We need a column palletizer for our catalogue: a four-axis robot on a floor-mounted column that stacks boxes and bags. The customers are small feed mills, bottlers and packing plants, mostly through local integrators. They have dusty halls, one lift truck and no robot technician. We expect to sell 200 a year. It has to carry 65 kg, gripper included, at 2,000 mm from the column's axis, and do 400 picks an hour over two shifts for five years, say 20,000 hours. Our grippers are 400 mm deep. With one of those it must set a 120 mm bag on a 150 mm pallet standing on the floor, and finish stacks 1.8 m high, pallet included, with boxes up to 300 mm. It needs at least 300 degrees of swing, and should return to a spot within half a millimetre.

Keep it under 3.7 m tall and 800 kg. It bolts to our usual floor pattern, four M20 anchors on a 500 mm square. The tool face is our own: six M10 on a 125 mm circle, a 40 mm recess 4 mm deep, two 6 mm pin holes. The gripper needs 6 bar air and eight wires. The control cabinet is separate, on three-phase 380 V. A power cut mustn't drop the load. If the swing ever runs away, something mechanical must stop it, and the customer must be able to repair that without lifting the machine.

Build cost should stay near 16,000 euros. We have a normal machine-builder's shop: turning, milling up to about 1.5 m, grinding, gear cutting (no tooth grinding), plate and sheet work, welding, moulding of small parts, painting. Foundries, forges, extruders, rubber moulders, platers and heat treaters are all within reach.

**Design reasoning**

**What the job asks**

1. **Loads and heights.** 65 kg is 638 N, so at 2 m the payload alone tips the column with 1.28 kN m. At 400 picks an hour a cycle lasts 9 s. With a 400 mm gripper, the tool face must come down to 150 + 120 + 400 = 670 mm. It must rise to about 1,800 + 50 + 300 + 400 = 2,550 mm to carry a box over the top layer. I give it 2,000 mm of lift, from 638 to 2,638 mm.

**Where to put the turning joint**

2. **The whole column turns.** The alternative is a fixed column with a shoulder joint on the carriage. The turn motor and reducer weigh 65 kg, so the lift would hold 2,276 + 640 = 2,916 N of its rated 3,000 N. At the foot they add nothing to the lift. The carriage carries a rigid inner arm, then an elbow and a wrist on upright axes, so only the lift works against gravity.

3. **Links of 1,170 and 830 mm.** The shorter outer link keeps the payload's tilt on the elbow to 638 × 0.83 = 530 N m.

**Turning with cables through the middle**

4. **Hollow reducer, offset motor.** A size 200C cycloidal reducer, 35 to 1 and rated 1,960 N m, leaves its centre free for the harness. The motor stands 245 mm behind the axis. A direct gear pair of module 2.5 would need a 170-tooth centre gear, 430 mm across, wider than the turret's 358 mm body. An idler avoids that: 26, 35 and 100 teeth.
   - Total ratio: 100/26 × 35 = 135.
   - Backlash: two meshes of 0.12 mm at 125 mm radius, divided by 35, give 0.11 mm at 2 m. Gears ahead of the reducer can therefore be hobbed, not ground.
   - Torque: everything that turns, the motor's rotor included, carries about 700 J at 90°/s, or 567 kg m². A smooth 90° swing in 2.1 s peaks at 1.76 rad/s², so 1.0 kN m.

5. **A stop that is spent and replaced.** Rubber buffers of 50 × 40 mm take 90 J each, and eight of them would not fit in the base's neck. A steel dog under the reducer's flange drives an anvil into a soft aluminium pad, 22 × 40 × 19 mm, at ±166°. If 13 mm of crush absorbs 700 J, the mean force is 54 kN. A drive that pushes on at its peak 4,600 N m adds 28 kN all the way: 20 mm of crush must then take about 1,270 J, and I reckon with up to 120 kN at the end. Two M10 screws release the cage, which draws out backward; nothing is lifted.

**Two metres of lift**

6. **Rack, not screw.** A 32 mm ball screw 2.3 m long whirls near 1,000 rpm. At 80% of that and a 32 mm lead it gives 0.43 m/s, and two smooth 1 m moves take 7.4 s of the 9. A 50 mm screw would keep up, but weighs about 35 kg against the rack's 12. A module 3 rack gives 780 mm/s.
   - Motor: 10 N m × 10 / 31.5 mm = 3.2 kN before losses, 3.0 kN rated, against 2.28 kN for 232 kg of loaded carriage.
   - Brake: 20 N m holds 6.35 kN, 2.8 times the load, so I leave out a counterweight.
   - Peak thrust of 7.0 kN loads the gearbox shaft with 7.0 / cos 20° = 7.4 kN; it allows 9 kN.

7. **Roller guides.** The straight arm puts 638 × 1.89 = 1.2 kN m on the rails, and its own weight brings that to about 2.2 kN m. Blocks 161 mm apart, two a rail, then see 6.8 kN each. Any play there grows twelvefold at the tool, hence size 30 roller blocks.

8. **Buffers.** Two facing rubber pairs below and one above end the stroke. The loaded carriage brings 71 J plus the rotor's share; the lower four are rated for 360 J. A runaway at peak force is hardest on the block at the top: 71 J, about 32 J from the rotor and 4.7 kN over 49 mm make 333 J, for one pair rated 180 J. If the rubber takes its 90 J at half height, it then pushes with about 23 kN, 27 mm off the plate. Two M8 screws of class 8.8 would yield at about 19 kN, so each block has two M10, which hold about 30 kN.

**A straight column without a long mill**

9. **Welded box, 300 mm wide, of 8 and 9.5 mm plate.** A rolled tube saves seams, but its inner diaphragms, one of which holds the harness, could be welded only through slots. With I of about 46 × 10⁶ mm⁴, the loaded arm at the top leans it 0.6 mrad: 1.2 mm at the tool, repeated for the same load and pose.

10. **Cast seats.** Our mills stop at 1.5 m and the column is 2.9 m. Sending each one out costs transport and long-bed machine time. Instead, rail and rack seats are poured in 3 mm of steel-filled epoxy against one ground master. The foot is plumbed on three jack screws and bedded in the same resin.

**Arms and joints**

11. **Cast hollow arms.** At 200 a year patterns pay, and bosses, ribs and windows come in one piece. The inner arm is ductile iron for stiffness. The outer is A356-T6, since iron would weigh 2.6 times as much where it costs most torque. The payload bends its 100 × 106 mm waist section by about 0.3 mm over 830 mm, before what the windows add.

12. **Reducers.** The elbow's 42N is rated 412 N m. Swinging about 57 kg m² through 140° in 2.1 s takes 156 N m, before the rotor's and the turning column's share. The wrist's 25N has 150 N m available; turning a 600 × 400 mm box needs under 10, so tilt from off-centre loads matters more there.

**Dust and leads**

13. **Covers.** Two spring-wound bands follow the carriage between aluminium side guards. Lip seals and O-rings close the three cycloidal reducers. A hand pump feeds the four blocks and the pinion.

14. **Harness.** Ten cables and an air hose twist between clamps 981 mm apart: 165° becomes 168° a metre. A shelf in the column joins them to ready-made leads; differing sizes and codings prevent crossed plugs there. A drag chain serves the carriage, and a swivelling conduit loop passes the elbow.

**Making**

- Base, turret, arms: sand-cast with draft, inside radii and 3 mm machining stock; seats milled.
- Column: laser- and plasma-cut plate, welded, stress-relieved, drilled through jigs.
- Carriage: 31.5 mm plate, faced and ground.
- Turn gears: 42CrMo4 bought at 30 HRC, hobbed last, so no quench distorts them. Lift pinion: induction-hardened.
- Covers and brackets: laser-cut, some bent. Side guards: extruded.
- Bought: servos, reducers, guides, rack, chain, bands, pump, connectors.

**Assembly and service**

1. Base, cable tube, reducer with dog, stop cage, centre gear.
2. Turret with idler; finished column, plumbed and bedded; plug shelf.
3. Motor stand with pinion, turn motor.
4. Rails, rack, buffers, covers, carriage.
5. Lift drive; two push screws set the mesh.
6. Inner arm, elbow drive, outer arm, wrist drive, tool flange.
7. Grease pump and distributor, drag chain, connector panel, the remaining leads; then grease. Drilled marks align at zero on the turning joints.

Two covered hand holes in the column's back reach the plug shelf and the leads' side exit. The encoder battery sits behind the connector panel.

**Check against the brief**

- 65 kg at 2,000 mm: to be tested. The drives' ratings cover it; the reducers must also bear tilt, about 2.5 kN m at the foot and 0.7 at the elbow, which their supplier must confirm.
- 400 picks an hour: to be tested. Two swings of 2.1 s, during which the lift moves 1 m, and four short strokes of 0.5 s leave 2.8 s for gripping.
- Floor pallet and 1.8 m stack: met, 638 to 2,638 mm at the tool face.
- Swing: met, 330°.
- Half a millimetre: to be tested.
- Height: met, 3.29 m, at the grease pump's lever with the carriage at the top.
- Mass: specified at 653 kg; my link-by-link estimate is 704 kg. Both are under 800 kg; to be weighed.
- 20,000 hours: to be tested. For the guides, (47.6/6.8)^(10/3) × 100 km is 66,000 km, or 23,000 hours of non-stop travel, before shocks and preload. The lives of the reducers, the lift gearbox and the flexing leads over 8 million picks have still to be worked out with their suppliers.
- Power cut: missed so far. The arm holds, since every motor has a brake and the lift's holds 2.8 times the load, but the gripper must keep its own grip: before release, ours must clamp by a spring that holds the load even while the brakes jerk the arm to a halt, within the 65 kg, and open only while air and current are both on. Its spring, jaws and weight have still to be worked out.
- Runaway swing: repair met for pad and cage; crush depth to be tested. Before that, the dog's four M12 screws and the turn reducer's main bearings, which take nearly the whole blow sideways, must be worked out for the 120 kN: a spoilt reducer could not be changed without lifting the column.
- Dust: to be tested.
- One lift truck, no robot technician: not shown. The base has pads for fork brackets and the column two M20 eye bolts, but the brackets aren't in the model; they and the machine's balance on the forks need working out, and a plant's own fitter should try the setting-up.
- Floor pattern and tool face: met, with four 22 mm holes on a 500 mm square; six M10 and two 6 mm pin holes on a 125 mm circle, round a 40 mm recess 4 mm deep.
- Air and eight wires: met as far as the outlets on the outer arm; the gripper's own leads must follow the wrist from there.
- 380 V supply: met for three motors; the wrist motor needs 220 V, which the cabinet must provide.
- 16,000 euros: not costed. Poured seats, hobbed gears and no counterweight serve it.

Trade-offs I accept:
- Only the controller limits the elbow and the wrist. I accept that for the wrist alone: an elbow that runs on past 135° swings the load back toward the column, so it needs a hard stop, and that need is missed. Before release I have to work out what takes its 170 J (57 kg m² at 140°/s), the rotor's share and the motor's push, and where the two cast arms can bear the blow, clear of the conduit loop. The model has neither this stop nor the spring-clamped gripper.
- The conduit loop hangs 148 mm below the tool face with the arm straight, and over 200 mm at full elbow, so much shorter grippers won't suit.
- A lift runaway at peak force can overcompress the buffers, which are then renewed. The stop blocks behind them and their M10 screws are sized for that blow, to keep the carriage on its rails; how hard the rubber pushes so far beyond its rating is to be tested.
- At top speed the turn and elbow motors run at about 2,020 and 2,450 rpm, above the 1,490 and 1,990 rpm that their rated power and torque imply. Their suppliers must confirm this.

design.py (build123d, millimetres) builds the pieces and their assembly, and ends with product, the parts list, where each made piece names the folder of its shop programs. Its other words: bodies: what moves as one, the first standing still; joins: how the copies of a body hold; joints: a tree, each at 0 in the pose drawn; stops: copies that meet at the end of a range; loops: pins that close a linkage; couples: gears, screws, belts and cables; cables: drawn only; order: each copy with the way it comes from, and how far; show: about six seconds of the product at work; stands: false if it is held, hung or bolted down; mounted: what a wall, door or bench holds; slings: cloth or cord fast to two bodies; carries: the load of its use; yearly: how many are made in a year; spec: the ratings, loads, sizes and flows of such a product; drives: what moves each axis; tools: tool points with their payload; unit: two parts of one bought reducer or screw. Part 1 of 5:

FILE: design.py
"""Four-axis column palletizer, 65 kg at 2,000 mm: turning column, rack lift, elbow and wrist."""
import contextlib
import functools
import math
from collections import defaultdict, namedtuple

from build123d import *


# ---------------------------------------------------------------- axes
ELBOW_X, WRIST_X = 1170, 2000
TURN_RANGE, LIFT_DOWN, LIFT_UP, ELBOW_RANGE, WRIST_RANGE = 165, 950, 1050, 135, 360

# ---------------------------------------------------------------- stock and shop sizes
SHEET, PLATE_3, PLATE_5, PLATE_6, PLATE_8, PLATE_10, PLATE_13, PLATE_19 = 1.52, 3.04, 4.76, 6.35, 7.94, 9.53, 12.7, 19.05
BEND_R = {PLATE_3: 4, PLATE_6: 11}
DRAFT, ARM_DRAFT, STOCK, CAST_R, BLEND = 1.5, 1.1, 3, 5, 3  # castings: degrees of draft, machining stock, inside radii
LEAD_IN, END_PLAY = 0.8, 0.2  # chamfer of seats and spigots; room over a piece that two faces shut in
PLAY, SNUG, FIRM, TIGHT = 0.05, 0.02, 0.035, 0.05  # on the diameter: clearance; press of dowels and bearings, of the idler pin, of the cable tube
DOWEL, DOWEL_L, SMALL_DOWEL = 10, 24, (6, 16)  # ISO 2338
DIAMOND_LAND, DIAMOND_ANGLE, DIAMOND_UNDER = 0.2, 60, 0.02  # head of a diamond dowel: lands over diameter, angle between its flats, undersize
ZERO_MARK, ZERO_ANGLE = 4, 215  # two drilled marks at the back of each turning joint stand one above the other at its zero
PITCHES = {3: 0.5, 4: 0.7, 5: 0.8, 6: 1, 8: 1.25, 10: 1.5, 12: 1.75, 16: 2, 20: 2.5}
CLEAR = {3: 3.4, 4: 4.5, 5: 5.5, 6: 6.6, 8: 9, 10: 11, 12: 13.5, 16: 17.5}  # ISO 273
CAP_HEADS = {3: (5.5, 2.5), 4: (7, 3), 5: (8.5, 4), 6: (10, 5), 8: (13, 6), 10: (16, 8), 12: (18, 10), 16: (24, 14)}  # ISO 4762: head, key
BUTTON_HEADS = {4: (7.6, 2.5), 5: (9.5, 3), 6: (10.5, 4), 8: (14, 5), 10: (17.5, 6)}  # ISO 7380: head, key
WASHER_8, LOCK_WASHER, TAG, TAG_BARREL = (8.4, 16, 1.6), (6.4, 11, 0.7), (6.4, 12, 1), 10  # ISO 7089, DIN 6798, ring terminal
WASHER_6, WASHER_16, NUT_6, NUT_12 = (6.4, 12, 1.6), (17, 30, 3), (6, 10, 5.2), (12, 18, 6)  # ISO 7089; ISO 4032 and 4035: thread, flats, height
CORD, GROOVE_W, GROOVE_H, LIP_SQUEEZE = 3, 4.1, 2.3, 0.13  # O-rings and their face grooves, lip seals
CASE_CORD, CASE_GROOVE, CASE_GROOVE_H = 2, (1.4, 4.2), 1.5  # O-rings in the pilots of the arm reducers
ELBOW_COPPER, WRIST_COPPER = (6.2, 10, 1), (5.2, 9, 1)  # DIN 7603 rings under the draw screws

# ---------------------------------------------------------------- bought drives
Servo = namedtuple("Servo", "frame flange body length cap notch pilot pilot_h circle screw shaft shaft_l shoulder end_screw key")
SERVO_180 = Servo(180, 18, 209, 271, 126, 61, 114.3, 3.2, 200, 12, 35, 79, 10, 12, (10, 8, 50))
SERVO_130 = Servo(130, 12, 160, 212, 96, 44, 110, 5, 145, 8, 22, 55, 7, 6, (6, 6, 32))
SERVO_80 = Servo(80, 8, 143, 167, 68, 26, 70, 3, 90, 5, 19, 35, 4, 5, (6, 6, 25))
KEY_SEATS = {6: (3.5, 2.8), 8: (4, 3.3), 10: (5, 3.3)}  # DIN 6885: depth in shaft and hub
SOCKET_D, SOCKET_H, PLUG_D, PLUG_L = 23, 10, 38, 36  # M23 motor connectors
PLUG_NOSE = (18, 24, 27)  # side outlet of an angled plug: diameter, height, reach
POWER_DROP, ENCODER_DROP = 60, 32  # sockets under the ends of body and encoder cap
SMALL_SOCKET, SMALL_SOCKET_D, SMALL_PLUG_D, SMALL_PLUG_L = (49, 9, 92), 12, 15, 22  # M12 connectors of the wrist servo

Reducer = namedtuple("Reducer", "carrier length case_z flange_z0 flange_z1 flange lower pilot pilot_h upper bearing case_circle case_count case_screw out_circle out_count out_screw dowel")
RV_200C = Reducer(240, 98, 9, 46, 65, 354, 280, 280, 10, 270, 10, 316, 24, 12, 170, 9, 16, (DOWEL, DOWEL_L))
RV_42N = Reducer(106, 66, 7, 23, 43, 159, 130, 133, 8, 124, 6, 146, 16, 6, 80, 9, 10, (DOWEL, DOWEL_L))
RV_25N = Reducer(90, 62, 6, 23, 41, 133, 110, 113, 6, 104, 4.5, 123, 16, 5, 64, 9, 8, SMALL_DOWEL)
HUB_BORE, HUB_D, HUB_FLANGE, HUB_Z = 66, 90, 130, (60, 99, 109, 119, 133)  # input hub of the column reducer: foot, flange, spigot, upper journal
BEARING_6816, HUB_SHOULDER, HUB_ROOM = (80, 100, 10), 85, 95  # its two bearings, and the shoulders of their inner and outer rings
InputGear = namedtuple("InputGear", "sleeve sleeve_l stem length")
ELBOW_INPUT, WRIST_INPUT = InputGear(35, 65, 22, 150), InputGear(30, 42, 16, 63)
GEARBOX_SQUARE, GEARBOX_D, GEARBOX_Z, GEARBOX_NOSE, GEARBOX_NOSE_L = 120, 115, (26, 83, 115), 80, 64
GEARBOX_SHAFT, GEARBOX_JOURNAL, GEARBOX_SHOULDER, GEARBOX_SHAFT_L, GEARBOX_CIRCLE, GEARBOX_KEY = 32, 45, 66, 116, 110, (10, 8, 45)

# ---------------------------------------------------------------- base
FOOT, FOOT_R, FOOT_LAND, FOOT_PAD, FEET, SOLE_Z, FOOT_TOP = 610, 14, 180, 116, 490, 4, 25
FOOT_WAIST_X, FOOT_WAIST_Y, ANCHORS, ANCHOR_D = 292, 232, 500, 22
CONE_R, SHOULDER_R, SHOULDER_Z, NECK_R, BASE_H = 284, 200, 235, 184, 258
FLAT_Y, FLAT_LEAN = 222, 4.3
LUG_PAD_X, LUG_PAD_W, LUG_PAD_Y, LUG_PAD_TOP, LUG_PAD_HOLES = 72, 38, 235, 148, (62, 126)
BOX_X, BOX_W, BOX_TOP = 314, 178, 186
BASE_WALL, DECK_Z, DECK_R, VAULT_Z, WELL_Z, WELL_R, TURN_Z, BASE_RING = 12, 177, 150, 194, 221, 175, 215, 210
WELL_CIRCLE = 262  # drains and earth screw
DRAIN_ANGLE, DRAIN_THREAD, DRAIN_HOSE, DRAIN_L = 140, 16, 12, 24  # spent grease leaves under the column reducer, and through a hose to the panel
PANEL_Z, PANEL, PANEL_WINDOW, PANEL_SCREWS, GASKET = 107, (160, 152), (132, 124), (146, 138), 2
GASKET_SPACER = (5.3, 9, 1.6)  # stops the gasket's squeeze at a fifth
INLET_AT, INLET_HOLE, INLET_SCREWS, INLET_LEVERS = [(-16, -40), (-16, 40)], (66, 35), (83, 32), 57  # size 10B heavy-duty connectors, and their width over the levers
AIR_AT, EARTH_AT, DRAIN_AT, AIR_THREAD = (50, -50), (50, -26), (50, 40), 12
BOARD, BOARD_SCREWS, BOARD_PLUG, PLUG_PITCH, STANDOFF = (128, 30, 1.6), (120, 22), 48, 2.5, 15
HOLDER_PEGS = [(-2.75, -6), (-49.23, 6)]  # of the AA cell holder
RATING_PLATE, RATING_Z, RATING_SCREWS = (78, 76), 150, (64, 62)
TUBE_D, TUBE_BORE, TUBE_COLLAR, TUBE_COLLAR_H, TUBE_TOP = 60, 50.8, 74, 5, 374
LINER_D, LINER_BORE, LINER_L = 50, 45, 210  # plastic sleeve that is free to turn in the tube
HARNESS_CLAMP, HARNESS_CLAMP_SCREWS = (60, 120, 16), 100

# ---------------------------------------------------------------- hard stop of the turn, inside the base's neck
# From either side the dog's blade drives an anvil into one soft pad. The 700 J of full load and speed crush it by 13 mm, or by 20 mm if the drive
# goes on at its peak torque, with 120 kN at most. Cage and pad then draw out backward, and nothing is lifted.
STOP_AT, STOP_R = TURN_RANGE + 1, 162
DOG_R, DOG_T, DOG_SWEEP, DOG_ANGLES, BLADE_W, BLADE_H, BLADE_PLAY = (141, 171), 20, 51, (-45, -15, 15, 45), 16, 17, 1
CRUSH_PAD, ANVIL = (22, 40), (36, 19)
CAGE_Z, CAGE_W, CAGE_NOSE, CAGE_R, CAGE_FLOOR, CAGE_SCREWS = 208, 120, 136, 204, 12, (185, 88)
POCKET_BACK, POCKET_R, POCKET_PLAY, NOTCH_R = 187, 7, 0.6, 10
CRUSH_STACK, CAGE_H = CRUSH_PAD[1] + 2 * PLATE_6, BASE_H - CAGE_Z
CAGE_LOW = TURN_Z + RV_200C.flange_z0 - DOG_T - BLADE_PLAY - CAGE_Z

# ---------------------------------------------------------------- turret and column drive
TURRET_Z = TURN_Z + RV_200C.flange_z1
TURRET_D, TURRET_H, TURRET_RIM_D, TURRET_RIM = 358, 90, 448, 23
TAIL_X, TAIL_W, TURN_MOTOR_X = 344, 162, -245
TURN_MODULE, CENTRE_TEETH, IDLER_TEETH, TURN_TEETH, BACKLASH = 2.5, 100, 35, 26, 0.12
CENTRE_W, IDLER_W, TURN_PINION_W, IDLER_Z, TURN_PINION_Z = 22, 26, 28, 42, 41
IDLER_X = -TURN_MODULE * (CENTRE_TEETH + IDLER_TEETH) / 2
TUNNEL_W, TUNNEL_Z, PINION_WELL_R, PINION_WELL_Z, PINION_WAY = 100, (39, 71), 41, 18, 74
BEARING_6004, BEARING_6010, BEARING_SUNK = (20, 42, 12), (50, 80, 16), 8
CLIP_GROOVE, CLIP_SLOT, CLIP_T, CLIP_LUG = 47, 2.15, 2, 6.9  # DIN 471 50 x 2
TUBE_SEAL, TURN_SEAL, ELBOW_SEAL, END_CAP = (60, 80, 8), (50, 72, 8), (35, 52, 7), (47, 7)  # DIN 3760 lip seals; the cap of the pinion's bore
PIN_HEAD, PIN_FOOT_Z, SPACER_H, IDLER_RIB, TURRET_RING = 26, 16, 5, 38, 286
STAND_D, STAND_H, STAND_FLANGE = 148, 86, 20
STAND_BORE, STAND_CIRCLE, STAND_SPIGOT, STAND_RING, STAND_SEAL_Z, WEEP_D = 64, 132, 94, 100, 24, 6

# ---------------------------------------------------------------- column
FLANGE_D, FLANGE_CIRCLE, FLANGE_ANGLES, FLANGE_WAY, FLANGE_DOWEL_Y = 463, 400, (0, 95, -95, 130, -130, 150, -150), 120, 110
BED = 3  # steel-filled epoxy under the foot, the rails and the rack: no mill here takes the welded column, so these faces are cast true
JACKS, JACK_SCREW, DOWEL_POT, BED_DAM = [(120, -140), (120, 140), (-135, 0)], (12, 20), 14, 24  # set screws that plumb the column; dowel holes; foam rings
COLUMN_Z, COLUMN_H = TURRET_Z + TURRET_H + BED + PLATE_19, 2876
COLUMN_TOP = COLUMN_Z + COLUMN_H
COLUMN_W, COLUMN_BACK, COLUMN_FRONT, FRONT_W, BACK_INSET = 300, -105, 82, 332, 8
INSIDE_W, INSIDE_BACK, INSIDE_FRONT = COLUMN_W - 2 * PLATE_8, COLUMN_BACK + BACK_INSET + PLATE_8, COLUMN_FRONT - PLATE_10
DIAPHRAGMS, DIAPHRAGM_WAY = (1150, 1640, 2222, 2750), 80
GUSSET_X, GUSSET_W, GUSSET_H, GUSSET_TIP = (-90, 55), 58, 640, 4
LUG, LUG_L, LUG_X, LUG_Z = 50.8, 38, 3, (1127, 2226)
EXIT_X, EXIT_Z, EXIT_D, GROMMET_D, TURN_LEADS_Y, TURN_LEADS_Z = -10, 1922, 60, 36, 28, 1500  # cable holes
HAND_HOLE, HAND_HOLE_R, HAND_HOLES_Z, SERVICE_COVER, SERVICE_SCREWS = (150, 240), 30, (1310, EXIT_Z), (198, 288), (174, 120)  # in the column's back
SHELF_Z, SHELF_W, SHELF_BACK, SHELF_LEG, SHELF_SCREWS, SHELF_EARTH = 1320, 130, -58, 90, (40, 76), (36, -44)  # the leads are plugged together on it
PAD_W, PAD_H, PAD_EDGE, DATUM_H = 38.1, 12.5, 16, 4  # seats of rails and rack: their bar, its height with the bed, screws to the free edge, master rail's shoulder
RAIL_X, RAIL_Y, RAIL_Z, RAIL_PITCH, RAIL_COUNT = COLUMN_FRONT + PAD_H, 129, 730, 80, 30
RAIL_L, RAIL_W, RAIL_H, RAIL_WAIST, RAIL_SINK = RAIL_PITCH * RAIL_COUNT, 28, 28, 20.5, 14  # size 30 roller rail
BLOCK_H, BLOCK_W, BLOCK_BODY, BLOCK_FLANGE, BLOCK_L, BLOCK_STEEL, BLOCK_GAP, BLOCK_SCREWS = 42, 90, 58, 16, 135, 98, 6, (72, 52)  # its long flanged roller block
LIFT_MODULE, LIFT_TEETH, LIFT_PINION_W, LIFT_PINION_L, LIFT_HUB, END_DISC = 3, 21, 30, 51, 52, 42
LIFT_R, TOOTH_PITCH = LIFT_MODULE * LIFT_TEETH / 2, math.pi * LIFT_MODULE
RACK, RACK_TEETH, RACK_BELOW, RACK_SCREW_Y, RACK_SCREWS, RACK_SINK = 29, 223, 106, 15.5, 16, 10
RACK_L = RACK_TEETH * TOOTH_PITCH
STOP, STOP_SCREWS, STOPS = (48, 31.75, 41.275), 28, ((-57, 0), (-2, 0), (-57, 1))  # y and end of the stroke: two below, one above
BUFFER_D, BUFFER_H, BUFFER_UP, BUFFER_STUD = 50, 40, 27, (10, 28)

# ---------------------------------------------------------------- front cover
GUARD_GAP = 5  # the guards follow the weldment and the carriage follows the rails: room between them on every side
COVER_W, COVER_X, COVER_BACK, COVER_R, GUARD_WALL, GUARD_FOOT, GUARD_LIP = 380, 152, 104.5, 10, 2.5, 151, 179.5
GUARD_Z, GUARD_L, GUARD_SCREW_Y, GUARD_SCREWS = COLUMN_Z + PLATE_10 + 0.2, 2866, 157.5, 12
BAND_W, BAND_T, BAND_X, COIL_D, ROLLER_D, ROLLER_UP, ROLLER_EAR = 365, 0.4, 148.6, 40, 22, 26, 2.5
ROLLER_X, ROLLER_SCREW = BAND_X - COIL_D / 2, (101, 98)
BAND_BAR, BAND_BAR_SCREWS = (14, 344, 5), 240
BAND_BAR_X = BAND_X + BAND_BAR[0] / 2
SILL_BACK, CAP_TONGUE, CAP_SCREWS, CAP_EAVES, CAP_R = 92, (-62, 210), (80, 170), 4, 3
FASCIA, FASCIA_SCREWS = (2 * GUARD_LIP - 1, 42), 116

# ---------------------------------------------------------------- carriage and lift drive
CARRIAGE_X, CARRIAGE_Z, CARRIAGE_H, CARRIAGE_T = RAIL_X + BLOCK_H, 1575, 445, 31.5
FACE_X = CARRIAGE_X + CARRIAGE_T
CARRIAGE_W, CARRIAGE_CORE, CARRIAGE_EAR = COVER_W + 2 * GUARD_GAP, 2 * (GUARD_LIP - GUARD_GAP), FACE_X - COVER_X - GUARD_GAP
BLOCK_Z, LIFT_Z, STRIKER_Z = (1800, 1961), 1660, (1591, 2004)
RACK_Z = LIFT_Z - RACK_BELOW * TOOTH_PITCH
SKIRT_W, SKIRT_SCREWS = 59, 202
SPARE_HOLES = [(-129, 1880), (-165, 1667), (111, 1669), (111, 1616)]  # closed by screws
CARRIAGE_EARTH = (158, 1690)
MOUNT, MOUNT_SCREWS, MOUNT_SIDE_HOLES, MOUNT_UNDER_Y = (168, 124, 45), (148, 64), (84, 22), 58
MOUNT_DOWELS, MOUNT_SLOT = 124, (DOWEL + 4, DOWEL + 2 * PLAY, 13)  # two dowels in level slots carry the lift's force
ADJUSTER, ADJUSTER_Y, ADJUSTER_SCREWS, PUSH_SCREWS, PUSH_L = (19.05, 96, 15.875), -112, 76, 36, 40
PUMP_Y, PUMP_Z, PUMP_OUT, PUMP_SCREWS, PUMP_FOOT, PUMP_D, PUMP_TUBE, PUMP_LEVER_Z = 130, 1912, 44, 40, 6, 60, (111, 250), 81
TIE_ANGLE = 220  # of the pump's tie rod
PUMP_PLATE, PUMP_PLATE_EDGE = (80, 263), 10  # behind pump and reservoir; its screws to its lower edge
GREASE_HOLES, GREASE_Z, GREASE_WAY, GREASE_DROP, GREASE_OFF = (-21, -7, 7, 21, 66), 2004, 8, 63, 6
BETWEEN, LANE = sum(BLOCK_Z) / 2, 22  # the grease lines enter the blocks' inner end caps from the side
BLOCK_PINS = [(RAIL_Y - (BLOCK_W + DOWEL) / 2, z) for z in BLOCK_Z]  # datum of the blocks on the rack's side
CLIPS = [(y, BETWEEN + i * LANE, 0) for y in (-90, 90) for i in (-1, 1)] + [(GREASE_HOLES[2], LIFT_Z + up, 90) for up in (52, 170)]  # y, z, angle
CLIP_STEM, GREASE_GROMMET = (5, 8), 7
MANIFOLD_X, MANIFOLD_Z, MANIFOLD_SCREWS, VALVE_X, VALVE_PITCH, VALVE_TIP, MANIFOLD_INLET = 246, 2040, 72, 10, 17, 49, (57, 18)
STANDARD, STANDARD_SCREWS = (50, 94, 104), (36, 40)  # the distributor's bracket: foot, width, height; screws

# ---------------------------------------------------------------- drag chain
LINK, LINK_H, LINK_W, LINK_CHEEK, LINK_PIN, LINK_BEND, LINK_COUNT, LINK_RUN = 62.5, 54, 98, 3.9, 12, 36, 31, 13
RUNG, LINK_INSIDE, LINK_WEB = (5, 12), LINK_W / 2 - 2 * LINK_CHEEK - 0.2, LINK - LINK_H - 2
CHAIN_Y, CHAIN_Z, CHAIN_END_H, CHAIN_END_T, CHAIN_END_SCREWS = 272, 1838, 48, 7, (44, 36)
STRUT, STRUT_AT, STRUT_SCREWS = (64, 31.75, 44.45), (146, 1870), 36
MOVING_WEB = FACE_X + STRUT[2]
FIXED_WEB = MOVING_WEB - LINK_H - LINK * sum(math.sin(math.radians(LINK_BEND * (k + 0.5))) for k in range(5))
FIXED_TOP, FIXED_BOTTOM, FIXED_FOOT, FIXED_OUT, FIXED_WING, FIXED_KNEE = 2019, 1858, (50, 56), 339, (60, 36), (205, 216)
FIXED_SCREWS, FIXED_TIES_Z, FIXED_TIES = [(-10, 1974), (-10, 2008)], 1900, (16, 16)  # screws; four holes for cable ties
HOLDER, HOLDER_AT, HOLDER_FLOOR, WING_SCREW = (46, 34, 24), (247, 1970), 5, (128, 1888)  # conduit holder on the fixed bracket; screw in the moving bracket's wing
MOVING_TOP, MOVING_BOTTOM, MOVING_IN, MOVING_OUT, GUIDE_BACK, GUIDE_W, GUIDE_BOTTOM = 1902, 1842, 112, 339, 118, 60, 1426

# ---------------------------------------------------------------- inner arm: origin on the elbow axis, under the boss
INNER_Z, BOSS_D, BOSS_H, ARM_W, ARM_EDGE = 1792, 173, 170, 100, 4
ROOT_X, ROOT_T, ROOT_W, ROOT_H, ROOT_MID, ROOT_R, ROOT_SCREWS, ROOT_SEAT = FACE_X - ELBOW_X, 24, 174, 234, 78, 14, (138, 102), 22
SPOT_FACE, SPOT_FACE_L, SPOT_FACE_Y = 19.05, 20, 58  # flats under the root screws
BEAM_Z, HAUNCH_L, HAUNCH_Z = (13, 165), 228, -36
INNER_WINDOWS, INNER_WINDOW_R, INNER_SILL = [-754 + 216 * k for k in range(3)], 68, 63
RIB_T, ROOT_RIBS, ROOT_RIB_L, BOSS_RIBS, BOSS_RIB_L = 14, (41, 121), 175, (48, 127), 225
ARM_WALL, CASE_SEAT, ELBOW_LID, ELBOW_SPIGOT, ELBOW_RING = 9, 38, 148, 100, 108
ADAPTER, ADAPTER_H, ADAPTER_CORNER, ADAPTER_CIRCLE, SPIGOT_H = 134, 26, 4, 136, 6
INNER_HATCH_X, ROOT_FITTING, ELBOW_LEAD_X, PAD_PROUD = -257, (-925, 81), -116, 1.5
HATCH, HATCH_PAD, HATCH_SCREWS, HATCH_WAY = (92, 62), (116, 68), (74, 44), 44
FITTING_THREAD, FITTING_BORE, FITTING_D, FITTING_L, CONDUIT_D = 36, 30, 54, 46, 28.5
FITTING_STUD, FITTING_HEX, SWIVEL_NECK, SWIVEL_COLLAR = 8, (46, 6), (40, 16), (46, 22)  # diameter and top of neck and collar, on which a swivel's sleeve turns
LOOP_R, LOOP_DROP = (200, 140), 155  # the elbow's loop: bends under the inner and the outer arm, depth under the outer fitting

# ---------------------------------------------------------------- outer arm: origin on the elbow axis, under the boss
OUTER_Z, OUTER_L, KNUCKLE_D, KNUCKLE_H = 1654, WRIST_X - ELBOW_X, 146, 136.5
KNUCKLE_ROOM, KNUCKLE_DECK, KNUCKLE_SKIM, KNUCKLE_WAY = 116, 104, 98, 40
KNUCKLE_DISC, KNUCKLE_RING = (97, 9), 50  # steel disc under the knuckle's screws; O-rings above and below the deck
ELBOW_Z = INNER_Z + CASE_SEAT - RV_42N.flange_z1
WRIST_D, WRIST_ENDS = 149, (-4, 146)
WRIST_ROOM, WRIST_FLOOR, WRIST_SEAL, WRIST_FEED = 120, (44, 68), (30, 72, 10), 90  # the grease inlet turns down past the input seal on this circle
WRIST_PORT_Z, WRIST_PORT_SINK = 56, (18, 5)
OUTER_BELLY, OUTER_BACK = 8, [(60, 135), (350, 114), (620, 114), (790, 145)]
OUTER_WINDOWS, OUTER_WINDOW_R, OUTER_SILL = [199 + 134 * k for k in range(4)], 42, 41
OUTER_RIB_T, OUTER_RIBS, KNUCKLE_RIB_L, WRIST_RIB_L = 11, (25, 89), 140, 175
OUTER_HATCH_X, SOCKET_PLATE_X, SOCKET_PLATE, SOCKET_PAD, SOCKET_PLATE_SCREWS = 164, 545, (72, 54), (96, 62), (60, 42)
TOOL_SOCKET_X, TOOL_SOCKET_HOLE, TOOL_SOCKET_SCREWS, TOOL_AIR_X = 9, (11, 24), 33, -11
LID_D, LID_CIRCLE = 142, 131
WRIST_Z = OUTER_Z + WRIST_ENDS[0] - RV_25N.flange_z1
TOOL_Z, TOOL_D, TOOL_H, TOOL_ROOM, TOOL_FLOOR = 1588, 152, 61, 137, 24
TOOL_CIRCLE, TOOL_RECESS = 125, (40, 4)
TOOL_RING, TOOL_PLUG = 40, (20, 1.5, 10)  # O-ring on the carrier; grease outlet: thread, pitch, length

# ---------------------------------------------------------------- leads of the harness
# A feed-through in the shelf, with a plug on each side. Each lead has a size or a coding of its own, so that no plug fits another lead's place.
Coupling = namedtuple("Coupling", "name thread pitch d length keys rating")
M23_SHELL, M12_SHELL, CODING_KEY = (SOCKET_D, 1, 26, 45), (SMALL_SOCKET_D, 1, SMALL_PLUG_D, SMALL_PLUG_L), (1.6, 1.2, 4)
M23 = Coupling("M23 lead", *M23_SHELL, 110, "6 poles, 630 V 30 A, keyed")
M23_LIFT = Coupling("M23 lift", *M23_SHELL, 150, "8 poles, 630 V 30 A, keyed")
M17 = Coupling("M17 lead", 17, 1, 21, 40, 110, "6 poles, 630 V 20 A, keyed")
M16_TOOL = Coupling("M16 tool", 16, 0.75, 19, 40, 110, "8 poles, 60 V 5 A, keyed")
M12_POWER = Coupling("M12 power", *M12_SHELL, 50, "6 poles, 630 V 12 A, M-coded")
M12_SIGNAL = Coupling("M12 encoder", *M12_SHELL, 80, "8 poles, A-coded")
M12_TURN = Coupling("M12 turn encoder", *M12_SHELL, 110, "8 poles, X-coded")
M12_LIFT = Coupling("M12 lift encoder", *M12_SHELL, 140, "6 poles, C-coded")
M12_ELBOW = Coupling("M12 elbow encoder", *M12_SHELL, 170, "8 poles, Y-coded")
# places: in the round bundle, in the drag chain, on the inlet, in the tight bundle that twists, and on the shelf
Lead = namedtuple("Lead", "d finish ring angle lane pin tight shelf coupling")
LEADS = {
    "turn power": Lead(11, "black rubber", 19, 180, None, -21, (-6, 0), (-36, -16), M23),
    "turn encoder": Lead(6, "black rubber", 17, 130, None, -24, (-15, 3), (-36, 16), M12_TURN),
    "earth": Lead(4, "green plastic", 16, 30, -36.5, None, (14, -5), None, None),
    "lift power": Lead(11, "black rubber", 19, 300, 32, 21, (6, 0), (0, -16), M23_LIFT),
    "lift encoder": Lead(6, "black rubber", 17, 250, 22, 24, (8, -9), (0, -48), M12_LIFT),
    "elbow power": Lead(9, "black rubber", 9, 240, 13, 7, (0, 9), (0, 16), M17),
    "elbow encoder": Lead(6, "black rubber", 9, 300, 4, 12, (-8, -9), (-36, -48), M12_ELBOW),
    "wrist power": Lead(8, "black rubber", 9, 120, -30, -7, (9, 10), (0, 48), M12_POWER),
    "wrist encoder": Lead(6, "black rubber", 9, 60, -21, -12, (-8, 9), (-36, 48), M12_SIGNAL),
    "tool": Lead(6, "black rubber", 9, 180, -13, 0, (15, 3), (36, 48), M16_TOOL),
    "air": Lead(8, "black plastic", 9, 0, -4, None, (0, -9), (36, 0), None)}
COUPLED = {name: lead for name, lead in LEADS.items() if lead.coupling}

# ---------------------------------------------------------------- hole patterns
Holes = namedtuple("Holes", "points along d depth thread pitch thread_depth sink sink_depth reamed", defaults=(0, 0, 0, 0, 0, False))
UP, DOWN, AHEAD, BACK, LEFT, RIGHT = (0, 0, 1), (0, 0, -1), (1, 0, 0), (-1, 0, 0), (0, 1, 0), (0, -1, 0)


def tapped(points, along, m, depth, through=False, pitch=None):
    pitch = pitch or PITCHES[m]
    per_mm = 10 if m - pitch < 13 else 2  # steps of the stock drills
    return Holes(points, along, round((m - pitch + 0.01) * per_mm) / per_mm, depth if through else depth + 3 * pitch, m, pitch, depth)


def clearance(points, along, m, depth, sunk=0):
    return Holes(points, along, CLEAR[m], depth, sink=CAP_HEADS[m][0] + (2 if m > 10 else 1) if sunk else 0, sink_depth=sunk)


def on_circle(d, angles, z=0, x=0):
    """Points on a bolt circle about (x, 0): at the given angles, or so many evenly spaced."""
    angles = [360 * k / angles for k in range(angles)] if isinstance(angles, int) else angles
    return [(x + d / 2 * math.cos(math.radians(a)), d / 2 * math.sin(math.radians(a)), z) for a in angles]


def corners(size, z=0, about=(0, 0)):
    return [(about[0] + i * size[0] / 2, about[1] + j * size[1] / 2, z) for i, j in ((-1, -1), (1, -1), (1, 1), (-1, 1))]


def row(length, count, x, z):
    return [(x, length * (k + 0.5) / count, z) for k in range(count)]


def frame(origin, z_dir=UP, x_dir=None):
    return Plane(origin, x_dir or (LEFT if abs(Vector(z_dir).X) > 0.9 else AHEAD), z_dir).location


def carried(place, points):
    return [tuple((place * Pos(*p)).position) for p in points]


def on_carriage(spots, z=CARRIAGE_T):
    return [(y, height - CARRIAGE_Z, z) for y, height, *_ in spots]


def grease_port(point, along, depth):  # for a DIN 906 M10 x 1 plug
    return Holes([point], along, 9, depth, 10, 1, 11)


def side_port(d, angle, z, depth, x=0):
    return grease_port(on_circle(d, [angle], z, x)[0], tuple(Vector(BACK).rotate(Axis.Z, angle)), depth)


def zero_mark(d, z, x=0):
    return Holes(on_circle(d, [ZERO_ANGLE], z, x), tuple(Vector(BACK).rotate(Axis.Z, ZERO_ANGLE)), ZERO_MARK, 3)


def clocking(r, z, along, oversize=-SNUG):
    """The hole of the dowel that clocks a reducer's carrier."""
    return Holes(on_circle(r.out_circle, [180], z), along, r.dowel[0] + oversize, r.dowel[1] / 2 + (oversize > 0), reamed=True)


DIAGONALS = (45, 135, 225, 315)
SLOPE, ARM_SLOPE, FLAT_SLOPE = (math.tan(math.radians(a)) for a in (DRAFT, ARM_DRAFT, FLAT_LEAN))
PANEL_WAY, FLAT_WAY = Vector(-1, 0, SLOPE).normalized(), Vector(0, 1, FLAT_SLOPE).normalized()
PANEL_SEAT = frame((-BOX_X + (PANEL_Z - SOLE_Z) * SLOPE, 0, PANEL_Z), PANEL_WAY, RIGHT)
RATING_SEAT = frame((0, FLAT_Y - (RATING_Z - FOOT_TOP) * FLAT_SLOPE, RATING_Z), FLAT_WAY, BACK)
CASE_ANGLES = [a for a in range(0, 360, 30) if a != 180]  # the idler stands at 180
ADAPTER_ANGLES = (30, 120, 210, 300)
PORT_ANGLE = 105
ROOT_SPOTS = [(i * ROOT_SCREWS[0] / 2, ROOT_MID + j * ROOT_SCREWS[1]) for i in (-1, 1) for j in (-1, 0, 1)]
ROOT_DOWELS = [(i * ROOT_SCREWS[0] / 2, ROOT_MID + i * 72) for i in (-1, 1)]
BLOCK_SPOTS = [p for side in (-1, 1) for z in BLOCK_Z for p in corners(BLOCK_SCREWS, about=(side * RAIL_Y, z))]
STOP_Z = (STRIKER_Z[0] - LIFT_DOWN - 2 * BUFFER_H - STOP[1], STRIKER_Z[1] + LIFT_UP + 2 * BUFFER_H + STOP[1])
TURN_MOTOR_Z = TURRET_Z + TURRET_H + STAND_H
INNER_PADS, OUTER_PADS = (BEAM_Z[0] - PAD_PROUD, BEAM_Z[1] + PAD_PROUD), (OUTER_BELLY - PAD_PROUD, OUTER_BACK[1][1] + PAD_PROUD)
ELBOW_SEAT, TOOL_SEAT = ELBOW_Z - OUTER_Z, WRIST_Z - TOOL_Z
FASCIA_HOLES = tapped([(COVER_X, k * FASCIA_SCREWS, PLATE_10 / 2) for k in (-1, 0, 1)], BACK, 5, 11)
SERVICE_SPOTS = [(i * SERVICE_SCREWS[0] / 2, j * SERVICE_SCREWS[1]) for i in (-1, 1) for j in (-1, 0, 1)]

HOLES = {
    "Base": dict(
        anchors=Holes(corners((ANCHORS, ANCHORS), FOOT_TOP), DOWN, ANCHOR_D, FOOT_TOP + STOCK),
        reducer=tapped(on_circle(RV_200C.out_circle, RV_200C.out_count, TURN_Z), DOWN, 16, 22),  # blind, since they lie inside the O-ring
        dowel=clocking(RV_200C, TURN_Z, DOWN),
        grease_way=Holes(on_circle(RV_200C.out_circle, [DRAIN_ANGLE], DECK_Z), UP, DRAIN_THREAD - 1.5, TURN_Z - DECK_Z, DRAIN_THREAD, 1.5, 14),
        zero=zero_mark(2 * NECK_R, BASE_H - 7),
        cage=tapped([(-CAGE_SCREWS[0], i * CAGE_SCREWS[1] / 2, CAGE_Z) for i in (-1, 1)], DOWN, 10, CAGE_Z - VAULT_Z + 1, True),
        drains=clearance(on_circle(WELL_CIRCLE, 3, WELL_Z), DOWN, 8, WELL_Z - DECK_Z + 1),
        earth=tapped(on_circle(WELL_CIRCLE, [165], DECK_Z), UP, 6, 12),
        clamp=tapped(on_circle(HARNESS_CLAMP_SCREWS, (90, 270), DECK_Z), UP, 6, 12),
        left_pads=tapped([(i * LUG_PAD_X, LUG_PAD_Y, z) for i in (-1, 1) for z in LUG_PAD_HOLES], RIGHT, 10, 14),
        right_pads=tapped([(i * LUG_PAD_X, -LUG_PAD_Y, z) for i in (-1, 1) for z in LUG_PAD_HOLES], LEFT, 10, 14),
        panel=tapped(carried(PANEL_SEAT, corners(PANEL_SCREWS)), tuple(-PANEL_WAY), 5, 12),
        rating_plate=tapped(carried(RATING_SEAT, corners(RATING_SCREWS)), tuple(-FLAT_WAY), 4, 6.5)),
    "Stop dog": dict(reducer=clearance(on_circle(RV_200C.case_circle, DOG_ANGLES, -DOG_T), UP, 12, DOG_T, 13)),
    "Stop cage": dict(base=clearance([(-CAGE_SCREWS[0], i * CAGE_SCREWS[1] / 2, CAGE_H) for i in (-1, 1)], DOWN, 10, CAGE_H, 13)),
    "Connector panel": dict(
        inlets=tapped([p for spot in INLET_AT for p in corners(INLET_SCREWS, PLATE_5, spot)], DOWN, 4, PLATE_5, True),
        air=tapped([(*AIR_AT, PLATE_5)], DOWN, AIR_THREAD, PLATE_5, True, 1),
        earth=tapped([(*EARTH_AT, PLATE_5)], DOWN, 6, PLATE_5, True),
        drain=tapped([(*DRAIN_AT, PLATE_5)], DOWN, DRAIN_THREAD, PLATE_5, True, 1.5),
        board=tapped(corners(BOARD_SCREWS, PLATE_5), DOWN, 3, PLATE_5, True)),
    "Turret": dict(
        column=tapped(on_circle(FLANGE_CIRCLE, FLANGE_ANGLES, TURRET_H), DOWN, 16, TURRET_RIM + 1, True),
        reducer=clearance(on_circle(RV_200C.case_circle, CASE_ANGLES, TURRET_H), DOWN, 12, TURRET_H, 17),
        idler_pin=Holes([(IDLER_X, 0, IDLER_Z - SPACER_H)], DOWN, BEARING_6004[0], IDLER_Z - SPACER_H - PIN_FOOT_Z + 1, reamed=True),
        stand=tapped(on_circle(STAND_CIRCLE, DIAGONALS, TURRET_H, TURN_MOTOR_X), DOWN, 8, 11),  # they stop short of the gear tunnel
        grease_in=side_port(TURRET_D + 2, 135, 50, 46),
        well_drain=grease_port((TURN_MOTOR_X, 0, 0), UP, PINION_WELL_Z + 1),
        zero=zero_mark(TURRET_D - 1, 7),
        dowels=Holes(on_circle(2 * FLANGE_DOWEL_Y, (90, 270), TURRET_H), DOWN, DOWEL - SNUG, DOWEL_L / 2, reamed=True)),
    "Centre gear": dict(hub=clearance(on_circle((HUB_D + HUB_FLANGE) / 2, 6, CENTRE_W), DOWN, 8, CENTRE_W, 11)),
    "Motor stand": dict(
        turret=clearance(on_circle(STAND_CIRCLE, DIAGONALS, STAND_H), DOWN, 8, STAND_H, 15),
        motor=tapped(on_circle(SERVO_180.circle, DIAGONALS, STAND_H), DOWN, 12, STAND_FLANGE, True),
        weep=Holes([(-STAND_D / 2, 0, STAND_SEAL_Z + WEEP_D / 2 + 1)], AHEAD, WEEP_D, (STAND_D - STAND_BORE) / 2 + 1)),  # what passes the seal shows here, short of the motor
    "Column flange": dict(
        turret=clearance(on_circle(FLANGE_CIRCLE, FLANGE_ANGLES, PLATE_19), DOWN, 16, PLATE_19),
        rollers=tapped([(ROLLER_SCREW[0], i * ROLLER_SCREW[1], PLATE_19) for i in (-1, 1)], DOWN, 6, PLATE_19, True),
        jacks=tapped([(*spot, PLATE_19) for spot in JACKS], DOWN, JACK_SCREW[0], PLATE_19, True),
        dowels=Holes(on_circle(2 * FLANGE_DOWEL_Y, (90, 270)), UP, DOWEL_POT, PLATE_19)),
    "Column front": dict(
        guards=tapped([(x, y + GUARD_Z - COLUMN_Z, z) for i in (-1, 1) for x, y, z in row(GUARD_L, GUARD_SCREWS, i * GUARD_SCREW_Y, PLATE_10)], DOWN, 5, PLATE_10, True),
        shelf=tapped([(i * SHELF_SCREWS[0] / 2, SHELF_Z + SHELF_SCREWS[1] - COLUMN_Z, PLATE_10) for i in (-1, 1)], DOWN, 6, PLATE_10, True),
        stops=tapped([(y + i * STOP_SCREWS / 2, STOP_Z[end] - COLUMN_Z, PLATE_10) for y, end in STOPS for i in (-1, 1)], DOWN, 10, PLATE_10, True)),
    "Column chain side": dict(bracket=tapped([(x, z - COLUMN_Z, PLATE_8) for x, z in FIXED_SCREWS], DOWN, 6, PLATE_8, True)),
    "Column top plate": dict(cap=tapped(corners(CAP_SCREWS, PLATE_8), DOWN, 8, PLATE_8, True)),
    "Column back": dict(covers=tapped([(x, y + z - COLUMN_Z, 0) for z in HAND_HOLES_Z for x, y in SERVICE_SPOTS], UP, 6, PLATE_8, True)),
    "Diaphragm": dict(clamp=tapped(on_circle(HARNESS_CLAMP_SCREWS, (90, 270), PLATE_8), DOWN, 6, PLATE_8, True)),
    "Plug shelf": dict(
        {name: tapped([(*lead.shelf, PLATE_6)], DOWN, lead.coupling.thread, PLATE_6, True, lead.coupling.pitch) for name, lead in COUPLED.items()},
        air=tapped([(*LEADS["air"].shelf, PLATE_6)], DOWN, AIR_THREAD, PLATE_6, True, 1),
        earth=tapped([(*SHELF_EARTH, PLATE_6)], DOWN, 6, PLATE_6, True)),
    "Fixed chain bracket": dict(holder=tapped([(0, HOLDER_AT[0], HOLDER_AT[1] - CHAIN_Z)], BACK, 5, PLATE_6, True)),
    "Moving chain bracket": dict(wing=tapped([(WING_SCREW[0] - MOVING_WEB, MOVING_OUT, WING_SCREW[1] - CHAIN_Z)], RIGHT, 5, PLATE_6, True)),
    "Rail pad": dict(rail=tapped(row(RAIL_L, RAIL_COUNT, 0, PLATE_10), DOWN, 8, PLATE_10, True)),
    "Rack pad": dict(
        rack=tapped(row(RACK_L, RACK_SCREWS, 0, PLATE_10), DOWN, 8, PLATE_10, True),
        dowel=Holes(row(RACK_L, 1, 0, PLATE_10), DOWN, DOWEL - SNUG, PLATE_10 + 1, reamed=True)),
    "Lifting lug": dict(eye=tapped([(0, 0, LUG_L)], DOWN, 20, LUG_L, True)),
    "Stop block": dict(
        screws=clearance([(i * STOP_SCREWS / 2, 0, STOP[2]) for i in (-1, 1)], DOWN, 10, STOP[2]),  # M8 would yield in a runaway at peak force
        buffer=tapped([(0, STOP[1] / 2, BUFFER_UP)], RIGHT, BUFFER_STUD[0], STOP[1], True)),
    "Side guard": dict(column=Holes([(COLUMN_FRONT + GUARD_WALL, GUARD_SCREW_Y, z) for _, z, _ in row(GUARD_L, GUARD_SCREWS, 0, 0)], BACK, CLEAR[5], GUARD_WALL)),
    "Sill": dict(
        rollers=clearance([(ROLLER_SCREW[0], i * ROLLER_SCREW[1], PLATE_10) for i in (-1, 1)], DOWN, 6, PLATE_10),
        fascia=FASCIA_HOLES),
    "Top cap": dict(
        column=clearance(corners(CAP_SCREWS, PLATE_10), DOWN, 8, PLATE_10),
        rollers=tapped([(ROLLER_SCREW[0], i * ROLLER_SCREW[1], PLATE_10) for i in (-1, 1)], DOWN, 6, PLATE_10, True),
        fascia=FASCIA_HOLES),
    "Carriage plate": dict(
        blocks=clearance(on_carriage(BLOCK_SPOTS), DOWN, 10, CARRIAGE_T, 10),
        arm=tapped(on_carriage((y, z + INNER_Z) for y, z in ROOT_SPOTS), DOWN, 12, CARRIAGE_T, True),
        dowels=Holes(on_carriage([(y, z + INNER_Z) for y, z in ROOT_DOWELS] + [(i * MOUNT_DOWELS / 2, LIFT_Z) for i in (-1, 1)]), DOWN, DOWEL - SNUG, DOWEL_L / 2, reamed=True),
        block_pins=Holes(on_carriage(BLOCK_PINS, 0), UP, DOWEL - SNUG, DOWEL_L / 2, reamed=True),
        mount=tapped(on_carriage(corners(MOUNT_SCREWS, about=(0, LIFT_Z))), DOWN, 8, 18),
        strut=tapped(on_carriage((STRUT_AT[0] + i * STRUT_SCREWS / 2, STRUT_AT[1]) for i in (-1, 1)), DOWN, 8, 15),
        adjuster=tapped(on_carriage((ADJUSTER_Y, LIFT_Z + i * ADJUSTER_SCREWS / 2) for i in (-1, 1)), DOWN, 6, 12),
        spares=tapped(on_carriage(SPARE_HOLES), DOWN, 6, 12),
        earth=tapped(on_carriage([CARRIAGE_EARTH]), DOWN, 6, 13),
        pump=tapped(on_carriage((PUMP_Y + i * PUMP_SCREWS / 2, PUMP_Z) for i in (-1, 1)), DOWN, 6, 13),
        grease=Holes(on_carriage((y, GREASE_Z) for y in GREASE_HOLES), DOWN, GREASE_WAY, CARRIAGE_T),
        clips=Holes(on_carriage(CLIPS, 0), UP, CLIP_STEM[0], CLIP_STEM[1] + 1),
        strikers=tapped(on_carriage([(y + i * STOP_SCREWS / 2, STRIKER_Z[end]) for y, end in STOPS for i in (-1, 1)], 0), UP, 10, 16),
        upper_bar=tapped([(i * BAND_BAR_SCREWS / 2, CARRIAGE_H, BAND_BAR_X - CARRIAGE_X) for i in (-1, 1)], RIGHT, 6, 12),
        lower_bar=tapped([(i * BAND_BAR_SCREWS / 2, 0, BAND_BAR_X - CARRIAGE_X) for i in (-1, 1)], LEFT, 6, 12),
        left_skirt=tapped([(CARRIAGE_W / 2, CARRIAGE_H / 2 + k * SKIRT_SCREWS, CARRIAGE_T - CARRIAGE_EAR / 2) for k in (-1, 0, 1)], BACK, 5, 9),
        right_skirt=tapped([(-CARRIAGE_W / 2, CARRIAGE_H / 2 + k * SKIRT_SCREWS, CARRIAGE_T - CARRIAGE_EAR / 2) for k in (-1, 0, 1)], AHEAD, 5, 9)),
    "Gearbox mount": dict(
        carriage=Holes(corners(MOUNT_SCREWS), UP, 10, MOUNT[2]),
        gearbox=clearance(on_circle(GEARBOX_CIRCLE, DIAGONALS), UP, 10, MOUNT[2], 12),
        underside=tapped([(MOUNT_UNDER_Y, -MOUNT[1] / 2, (MOUNT[2] + i * MOUNT_SIDE_HOLES[1]) / 2) for i in (-1, 1)], LEFT, 8, 13),
        left_side=tapped([(MOUNT[0] / 2, y, z) for y, z, _ in corners(MOUNT_SIDE_HOLES, about=(0, MOUNT[2] / 2))], BACK, 6, 10),
        right_side=tapped([(-MOUNT[0] / 2, y, z) for y, z, _ in corners(MOUNT_SIDE_HOLES, about=(0, MOUNT[2] / 2))], AHEAD, 6, 10)),
    "Mesh adjuster": dict(
        carriage=clearance([(0, i * ADJUSTER_SCREWS / 2, ADJUSTER[2]) for i in (-1, 1)], DOWN, 6, ADJUSTER[2]),
        push=tapped([(-ADJUSTER[0] / 2, i * PUSH_SCREWS / 2, ADJUSTER[2] / 2) for i in (-1, 1)], AHEAD, 6, ADJUSTER[0], True)),
    "Chain strut": dict(carriage=clearance([(i * STRUT_SCREWS / 2, 0, STRUT[2]) for i in (-1, 1)], DOWN, 8, STRUT[2])),
    "Inner arm": dict(
        root=clearance([(ROOT_X + ROOT_SEAT, y, z) for y, z in ROOT_SPOTS], BACK, 12, ROOT_SEAT),
        dowels=Holes([(ROOT_X, y, z) for y, z in ROOT_DOWELS], AHEAD, DOWEL + 0.03, 14, reamed=True),
        reducer=tapped(on_circle(RV_42N.case_circle, RV_42N.case_count, CASE_SEAT), UP, 6, 13),
        adapter=tapped(on_circle(ADAPTER_CIRCLE, ADAPTER_ANGLES, BOSS_H), DOWN, 6, 14),
        hatch=tapped(corners(HATCH_SCREWS, INNER_PADS[0], (INNER_HATCH_X, 0)), UP, 5, 12, True),
        hatch_way=Holes([(INNER_HATCH_X, 0, INNER_PADS[0])], UP, HATCH_WAY, 12),
        bracket=tapped([(MANIFOLD_X - ELBOW_X + STANDARD_SCREWS[0], i * STANDARD_SCREWS[1] / 2, INNER_PADS[1]) for i in (-1, 1)], DOWN, 6, 12, True),
        leads=Holes([(ELBOW_LEAD_X, 0, BEAM_Z[1])], DOWN, GROMMET_D, 11),
        fitting=tapped([(ROOT_FITTING[0], ARM_W / 2, ROOT_FITTING[1])], RIGHT, FITTING_THREAD, ARM_WALL, True, 1.5),
        grease_in=side_port(BOSS_D, PORT_ANGLE, 158, 38),
        zero=zero_mark(BOSS_D, 5),
        drain=Holes([(0, -BOSS_D / 2, 16)], LEFT, 8, 8)),
    "Elbow adapter": dict(
        arm=clearance(on_circle(ADAPTER_CIRCLE, ADAPTER_ANGLES, ADAPTER_H), DOWN, 6, ADAPTER_H, 7),
        motor=tapped(on_circle(SERVO_130.circle, DIAGONALS, ADAPTER_H), DOWN, 8, 16)),

    "Outer arm": dict(
        elbow=clearance(on_circle(RV_42N.out_circle, RV_42N.out_count, KNUCKLE_DECK + STOCK), UP, 10, ELBOW_SEAT - KNUCKLE_DECK),
        dowel=clocking(RV_42N, ELBOW_SEAT, DOWN),
        lid=tapped(on_circle(LID_CIRCLE, DIAGONALS), UP, 4, 11),
        reducer=tapped(on_circle(RV_25N.case_circle, RV_25N.case_count, WRIST_ENDS[0], OUTER_L), UP, 5, 15),
        motor=tapped(on_circle(SERVO_80.circle, DIAGONALS, WRIST_FLOOR[1], OUTER_L), DOWN, 5, 15),
        hatch=tapped(corners(HATCH_SCREWS, OUTER_PADS[0], (OUTER_HATCH_X, 0)), UP, 5, 12, True),
        hatch_way=Holes([(OUTER_HATCH_X, 0, OUTER_PADS[0])], UP, HATCH_WAY, 12),
        sockets=tapped(corners(SOCKET_PLATE_SCREWS, OUTER_PADS[1], (SOCKET_PLATE_X, 0)), DOWN, 4, 12, True),
        socket_way=Holes([(SOCKET_PLATE_X, 0, OUTER_PADS[1])], DOWN, HATCH_WAY, 12),
        port_sink=Holes(*side_port(WRIST_D, PORT_ANGLE, WRIST_PORT_Z, 0, OUTER_L)[:2], *WRIST_PORT_SINK),
        grease_in=side_port(WRIST_D - 2 * WRIST_PORT_SINK[1] - 4, PORT_ANGLE, WRIST_PORT_Z, 23, OUTER_L),
        grease_way=Holes(on_circle(WRIST_FEED, [PORT_ANGLE], WRIST_FLOOR[0], OUTER_L), UP, 8, WRIST_PORT_Z - WRIST_FLOOR[0]),
        elbow_zero=zero_mark(KNUCKLE_D, KNUCKLE_H - 6),
        wrist_zero=zero_mark(WRIST_D, WRIST_ENDS[0] + 5, OUTER_L)),
    "Knuckle disc": dict(
        screws=clearance(on_circle(RV_42N.out_circle, RV_42N.out_count), UP, 10, KNUCKLE_DISC[1] + 1),
        grease_out=tapped([(0, 0, 0)], UP, 10, KNUCKLE_DISC[1], True, 1)),
    "Hatch": dict(fitting=tapped([(0, 0, PLATE_5)], DOWN, FITTING_THREAD, PLATE_5, True, 1.5)),
    "Socket plate": dict(
        socket=tapped([(TOOL_SOCKET_X, i * TOOL_SOCKET_SCREWS / 2, PLATE_3) for i in (-1, 1)], DOWN, 3, PLATE_3, True),
        air=tapped([(TOOL_AIR_X, 0, PLATE_3)], DOWN, AIR_THREAD, PLATE_3, True, 1)),
    "Tool flange": dict(
        reducer=clearance(on_circle(RV_25N.out_circle, RV_25N.out_count), UP, 8, TOOL_SEAT, 9),
        tool=tapped(on_circle(TOOL_CIRCLE, 6), UP, 10, TOOL_FLOOR, True),
        dowel=clocking(RV_25N, TOOL_SEAT, DOWN),
        grease_out=tapped([(0, 0, TOOL_RECESS[1])], UP, TOOL_PLUG[0], TOOL_SEAT - TOOL_RECESS[1], True, TOOL_PLUG[1]),
        zero=zero_mark(TOOL_D, TOOL_H - 6),
        dowels=Holes(on_circle(TOOL_CIRCLE, (150, 330)), UP, 6, 10, reamed=True)),
}


# ---------------------------------------------------------------- features
LOW = (Align.CENTER, Align.CENTER, Align.MIN)
HIGH = (Align.CENTER, Align.CENTER, Align.MAX)


def turned(profile, x=0):
    """A solid of revolution about an upright axis through (x, 0); profile: (r, z) or (r, z, corner radius)."""
    with BuildPart() as solid:
        with BuildSketch(Plane.XZ) as section:
            with BuildLine():
                Polyline([(x + p[0], p[1]) for p in profile], close=True)
            make_face()
            for r, z, radius in (p for p in profile if len(p) == 3):
                fillet(section.vertices().sort_by_distance((x + r, z, 0))[0], radius)
        revolve(axis=Axis((x, 0, 0), UP))
    return solid.part


def ring(bore, d, z0, z1, x=0):
    return turned([(bore / 2, z0), (d / 2, z0), (d / 2, z1), (bore / 2, z1)], x)


def seat(d, mouth, floor, x=0):
    """The room of a round seat, with a lead-in at its mouth."""
    way = math.copysign(LEAD_IN, floor - mouth)
    return turned([(0, mouth), (d / 2 + LEAD_IN, mouth), (d / 2, mouth + way), (d / 2, floor), (0, floor)], x)


def groove(bore, face, way):
    return ring(bore - 1, bore - 1 + 2 * GROOVE_W, face, face + way * GROOVE_H)


def before_reaming(d):
    return round(d) - (0.2 if d < 13 else 0.5)


def drill(*patterns):
    """Cuts hole patterns into the part that is being built. Threads stand at their major diameter."""
    for h in patterns:
        mouth, mouth_depth = (h.thread, h.thread_depth) if h.thread else (h.sink, h.sink_depth)
        r, depth = h.d / 2, h.depth
        if h.reamed:
            mouth, mouth_depth, r, depth = h.d, h.depth, before_reaming(h.d) / 2, h.depth + 0.5
        steps = [(mouth / 2, 0), (mouth / 2, mouth_depth), (r, mouth_depth)] if mouth else [(r, 0)]
        tool = turned([(0, 0), *steps, *([(r, depth)] if depth > mouth_depth else []), (0, depth + (0.6 * r if r < 13 else 0))])
        add([Plane(p, z_dir=h.along).location * tool for p in h.points], mode=Mode.SUBTRACT)


def cut_teeth(module, teeth, width):
    """Extrudes an involute spur gear of 20 degrees, with a tooth on +x, into the part that is being built."""
    pitch_r, angle = module * teeth / 2, math.radians(20)
    base_r, root_r, tip_r = pitch_r * math.cos(angle), pitch_r - 1.25 * module, pitch_r + module
    radii = [max(base_r, root_r) + (tip_r - max(base_r, root_r)) * (k / 4) ** 1.5 for k in range(5)]

    def point(r, tooth, side):
        roll = math.acos(min(base_r / r, 1))
        half = (math.pi * module - BACKLASH) / (4 * pitch_r) + math.tan(angle) - angle - math.tan(roll) + roll
        return Vector(r, 0).rotate(Axis.Z, 360 * tooth / teeth + side * math.degrees(half))

    edges = []
    for k in range(teeth):
        for side in (-1, 1):
            edges.append(Edge.make_spline([point(r, k, side) for r in radii]))
            if root_r < base_r:
                edges.append(Edge.make_line(point(root_r, k, side), point(base_r, k, side)))
        edges.append(Edge.make_three_point_arc(point(tip_r, k, -1), point(tip_r, k, 0), point(tip_r, k, 1)))
        edges.append(Edge.make_line(point(root_r, k, 1), point(root_r, k + 1, -1)))
    extrude(Face(Wire(edges)), width, dir=UP)


def keyway(bore, key, z0, z1):
    """A DIN 6885 hub keyway on +x."""
    with Locations((0, 0, z0)):
        Box(bore / 2 + KEY_SEATS[key[0]][1], key[0], z1 - z0, align=(Align.MIN, Align.CENTER, Align.MIN), mode=Mode.SUBTRACT)


def key_place(shaft, shaft_l, key):
    return frame((shaft / 2 - KEY_SEATS[key[0]][0], 0, 3 + key[2] / 2 - shaft_l), AHEAD, UP)


def flat_plate(size, thickness, holes=(), hole_d=0, corner=0):
    with BuildPart() as plate:
        with BuildSketch():
            RectangleRounded(*size, corner) if corner else Rectangle(*size)
            if holes:
                with Locations([p[:2] for p in holes]):
                    Circle(hole_d / 2, mode=Mode.SUBTRACT)
        extrude(amount=thickness)
    return plate.part


def bar(name, size, align=LOW):
    with BuildPart() as block:
        Box(*size, align=align)
        drill(*HOLES[name].values())
    return block.part


def inside_corners(part):
    """The sharp hollow edges of a casting."""
    faces, found = {}, []
    for face in part.faces():
        for edge in face.edges():
            faces.setdefault(edge, []).append(face)
    for edge, pair in faces.items():
        if len(pair) == 2:
            spot = edge.position_at(0.5)
            a, b = (face.normal_at(spot) for face in pair)
            if a.get_angle(b) > 30 and part.is_inside(spot + (a - b).normalized() * 0.2):
                found.append(edge)
    return ShapeList(found)


# ---------------------------------------------------------------- base
def between_flats(inset):
    with BuildPart() as wedge:
        with BuildSketch(Plane.YZ):
            with Locations((0, -FOOT_TOP)):
                Trapezoid(2 * (FLAT_Y - inset + 2 * FOOT_TOP * FLAT_SLOPE), BASE_H + 2 * FOOT_TOP, 90 - FLAT_LEAN, align=(Align.CENTER, Align.MIN))
        extrude(amount=FOOT / 2, both=True)
    return wedge.part


@functools.cache
def base_casting():
    half, top = FOOT / 2, BASE_H + STOCK
    with BuildPart() as base:
        add(turned([(0, FOOT_TOP), (CONE_R, FOOT_TOP), (SHOULDER_R, SHOULDER_Z, 10), (NECK_R + 2, SHOULDER_Z, 6), (NECK_R - 2, top),
                    (WELL_R + 1, top), (WELL_R, WELL_Z, BLEND), (0, WELL_Z)]))
        add(between_flats(0), mode=Mode.INTERSECT)
        with BuildSketch(Plane.XY.offset(SOLE_Z)):  # foot plate with hollowed sides
            RectangleRounded(FOOT, FOOT, FOOT_R)
            for waist, start in ((FOOT_WAIST_X, 0), (FOOT_WAIST_Y, 90)):
                radius = (FOOT_LAND ** 2 + (half - waist) ** 2) / (2 * (half - waist))
                with PolarLocations(waist + radius, 2, start):
                    Circle(radius, mode=Mode.SUBTRACT)
        extrude(amount=FOOT_TOP - SOLE_Z, taper=DRAFT)
        with BuildSketch(Plane.XY.offset(SOLE_Z)):  # sill of the connector box
            with Locations((-(BOX_X + WELL_R) / 2, 0)):
                RectangleRounded(BOX_X - WELL_R + 8, BOX_W + 16, 12)
        extrude(amount=FOOT_TOP - SOLE_Z, taper=DRAFT)
        with BuildSketch(Plane((0, 0, SOLE_Z), z_dir=DOWN)):  # feet
            with GridLocations(FEET, FEET, 2, 2):
                RectangleRounded(FOOT_PAD, FOOT_PAD, FOOT_R - 2)
        extrude(amount=SOLE_Z + STOCK, taper=DRAFT)
        with BuildSketch(Plane.XY.offset(SOLE_Z)):  # connector box
            with Locations((-(BOX_X + WELL_R) / 2, 0)):
                RectangleRounded(BOX_X - WELL_R, BOX_W + 8, 8)
        extrude(amount=BOX_TOP - SOLE_Z, taper=DRAFT)
        with BuildSketch(Plane.XY.offset(FOOT_TOP)):  # pads for fork-lift brackets run down to the plate
            with GridLocations(2 * LUG_PAD_X, 2 * LUG_PAD_Y - LUG_PAD_W, 2, 2):
                RectangleRounded(LUG_PAD_W, LUG_PAD_W, 10)
        extrude(amount=LUG_PAD_TOP - FOOT_TOP, taper=ARM_DRAFT)
        fillet([e for e in base.edges().filter_by_position(Axis.Z, LUG_PAD_TOP - 0.1, LUG_PAD_TOP + 0.1) if abs(e.center().Y) > FLAT_Y - 8], 6)
        fillet(inside_corners(base.part).filter_by(lambda e: e.center().Z > FOOT_TOP - 1), BLEND)
        fillet(inside_corners(base.part), BLEND - 1)
    return base.part
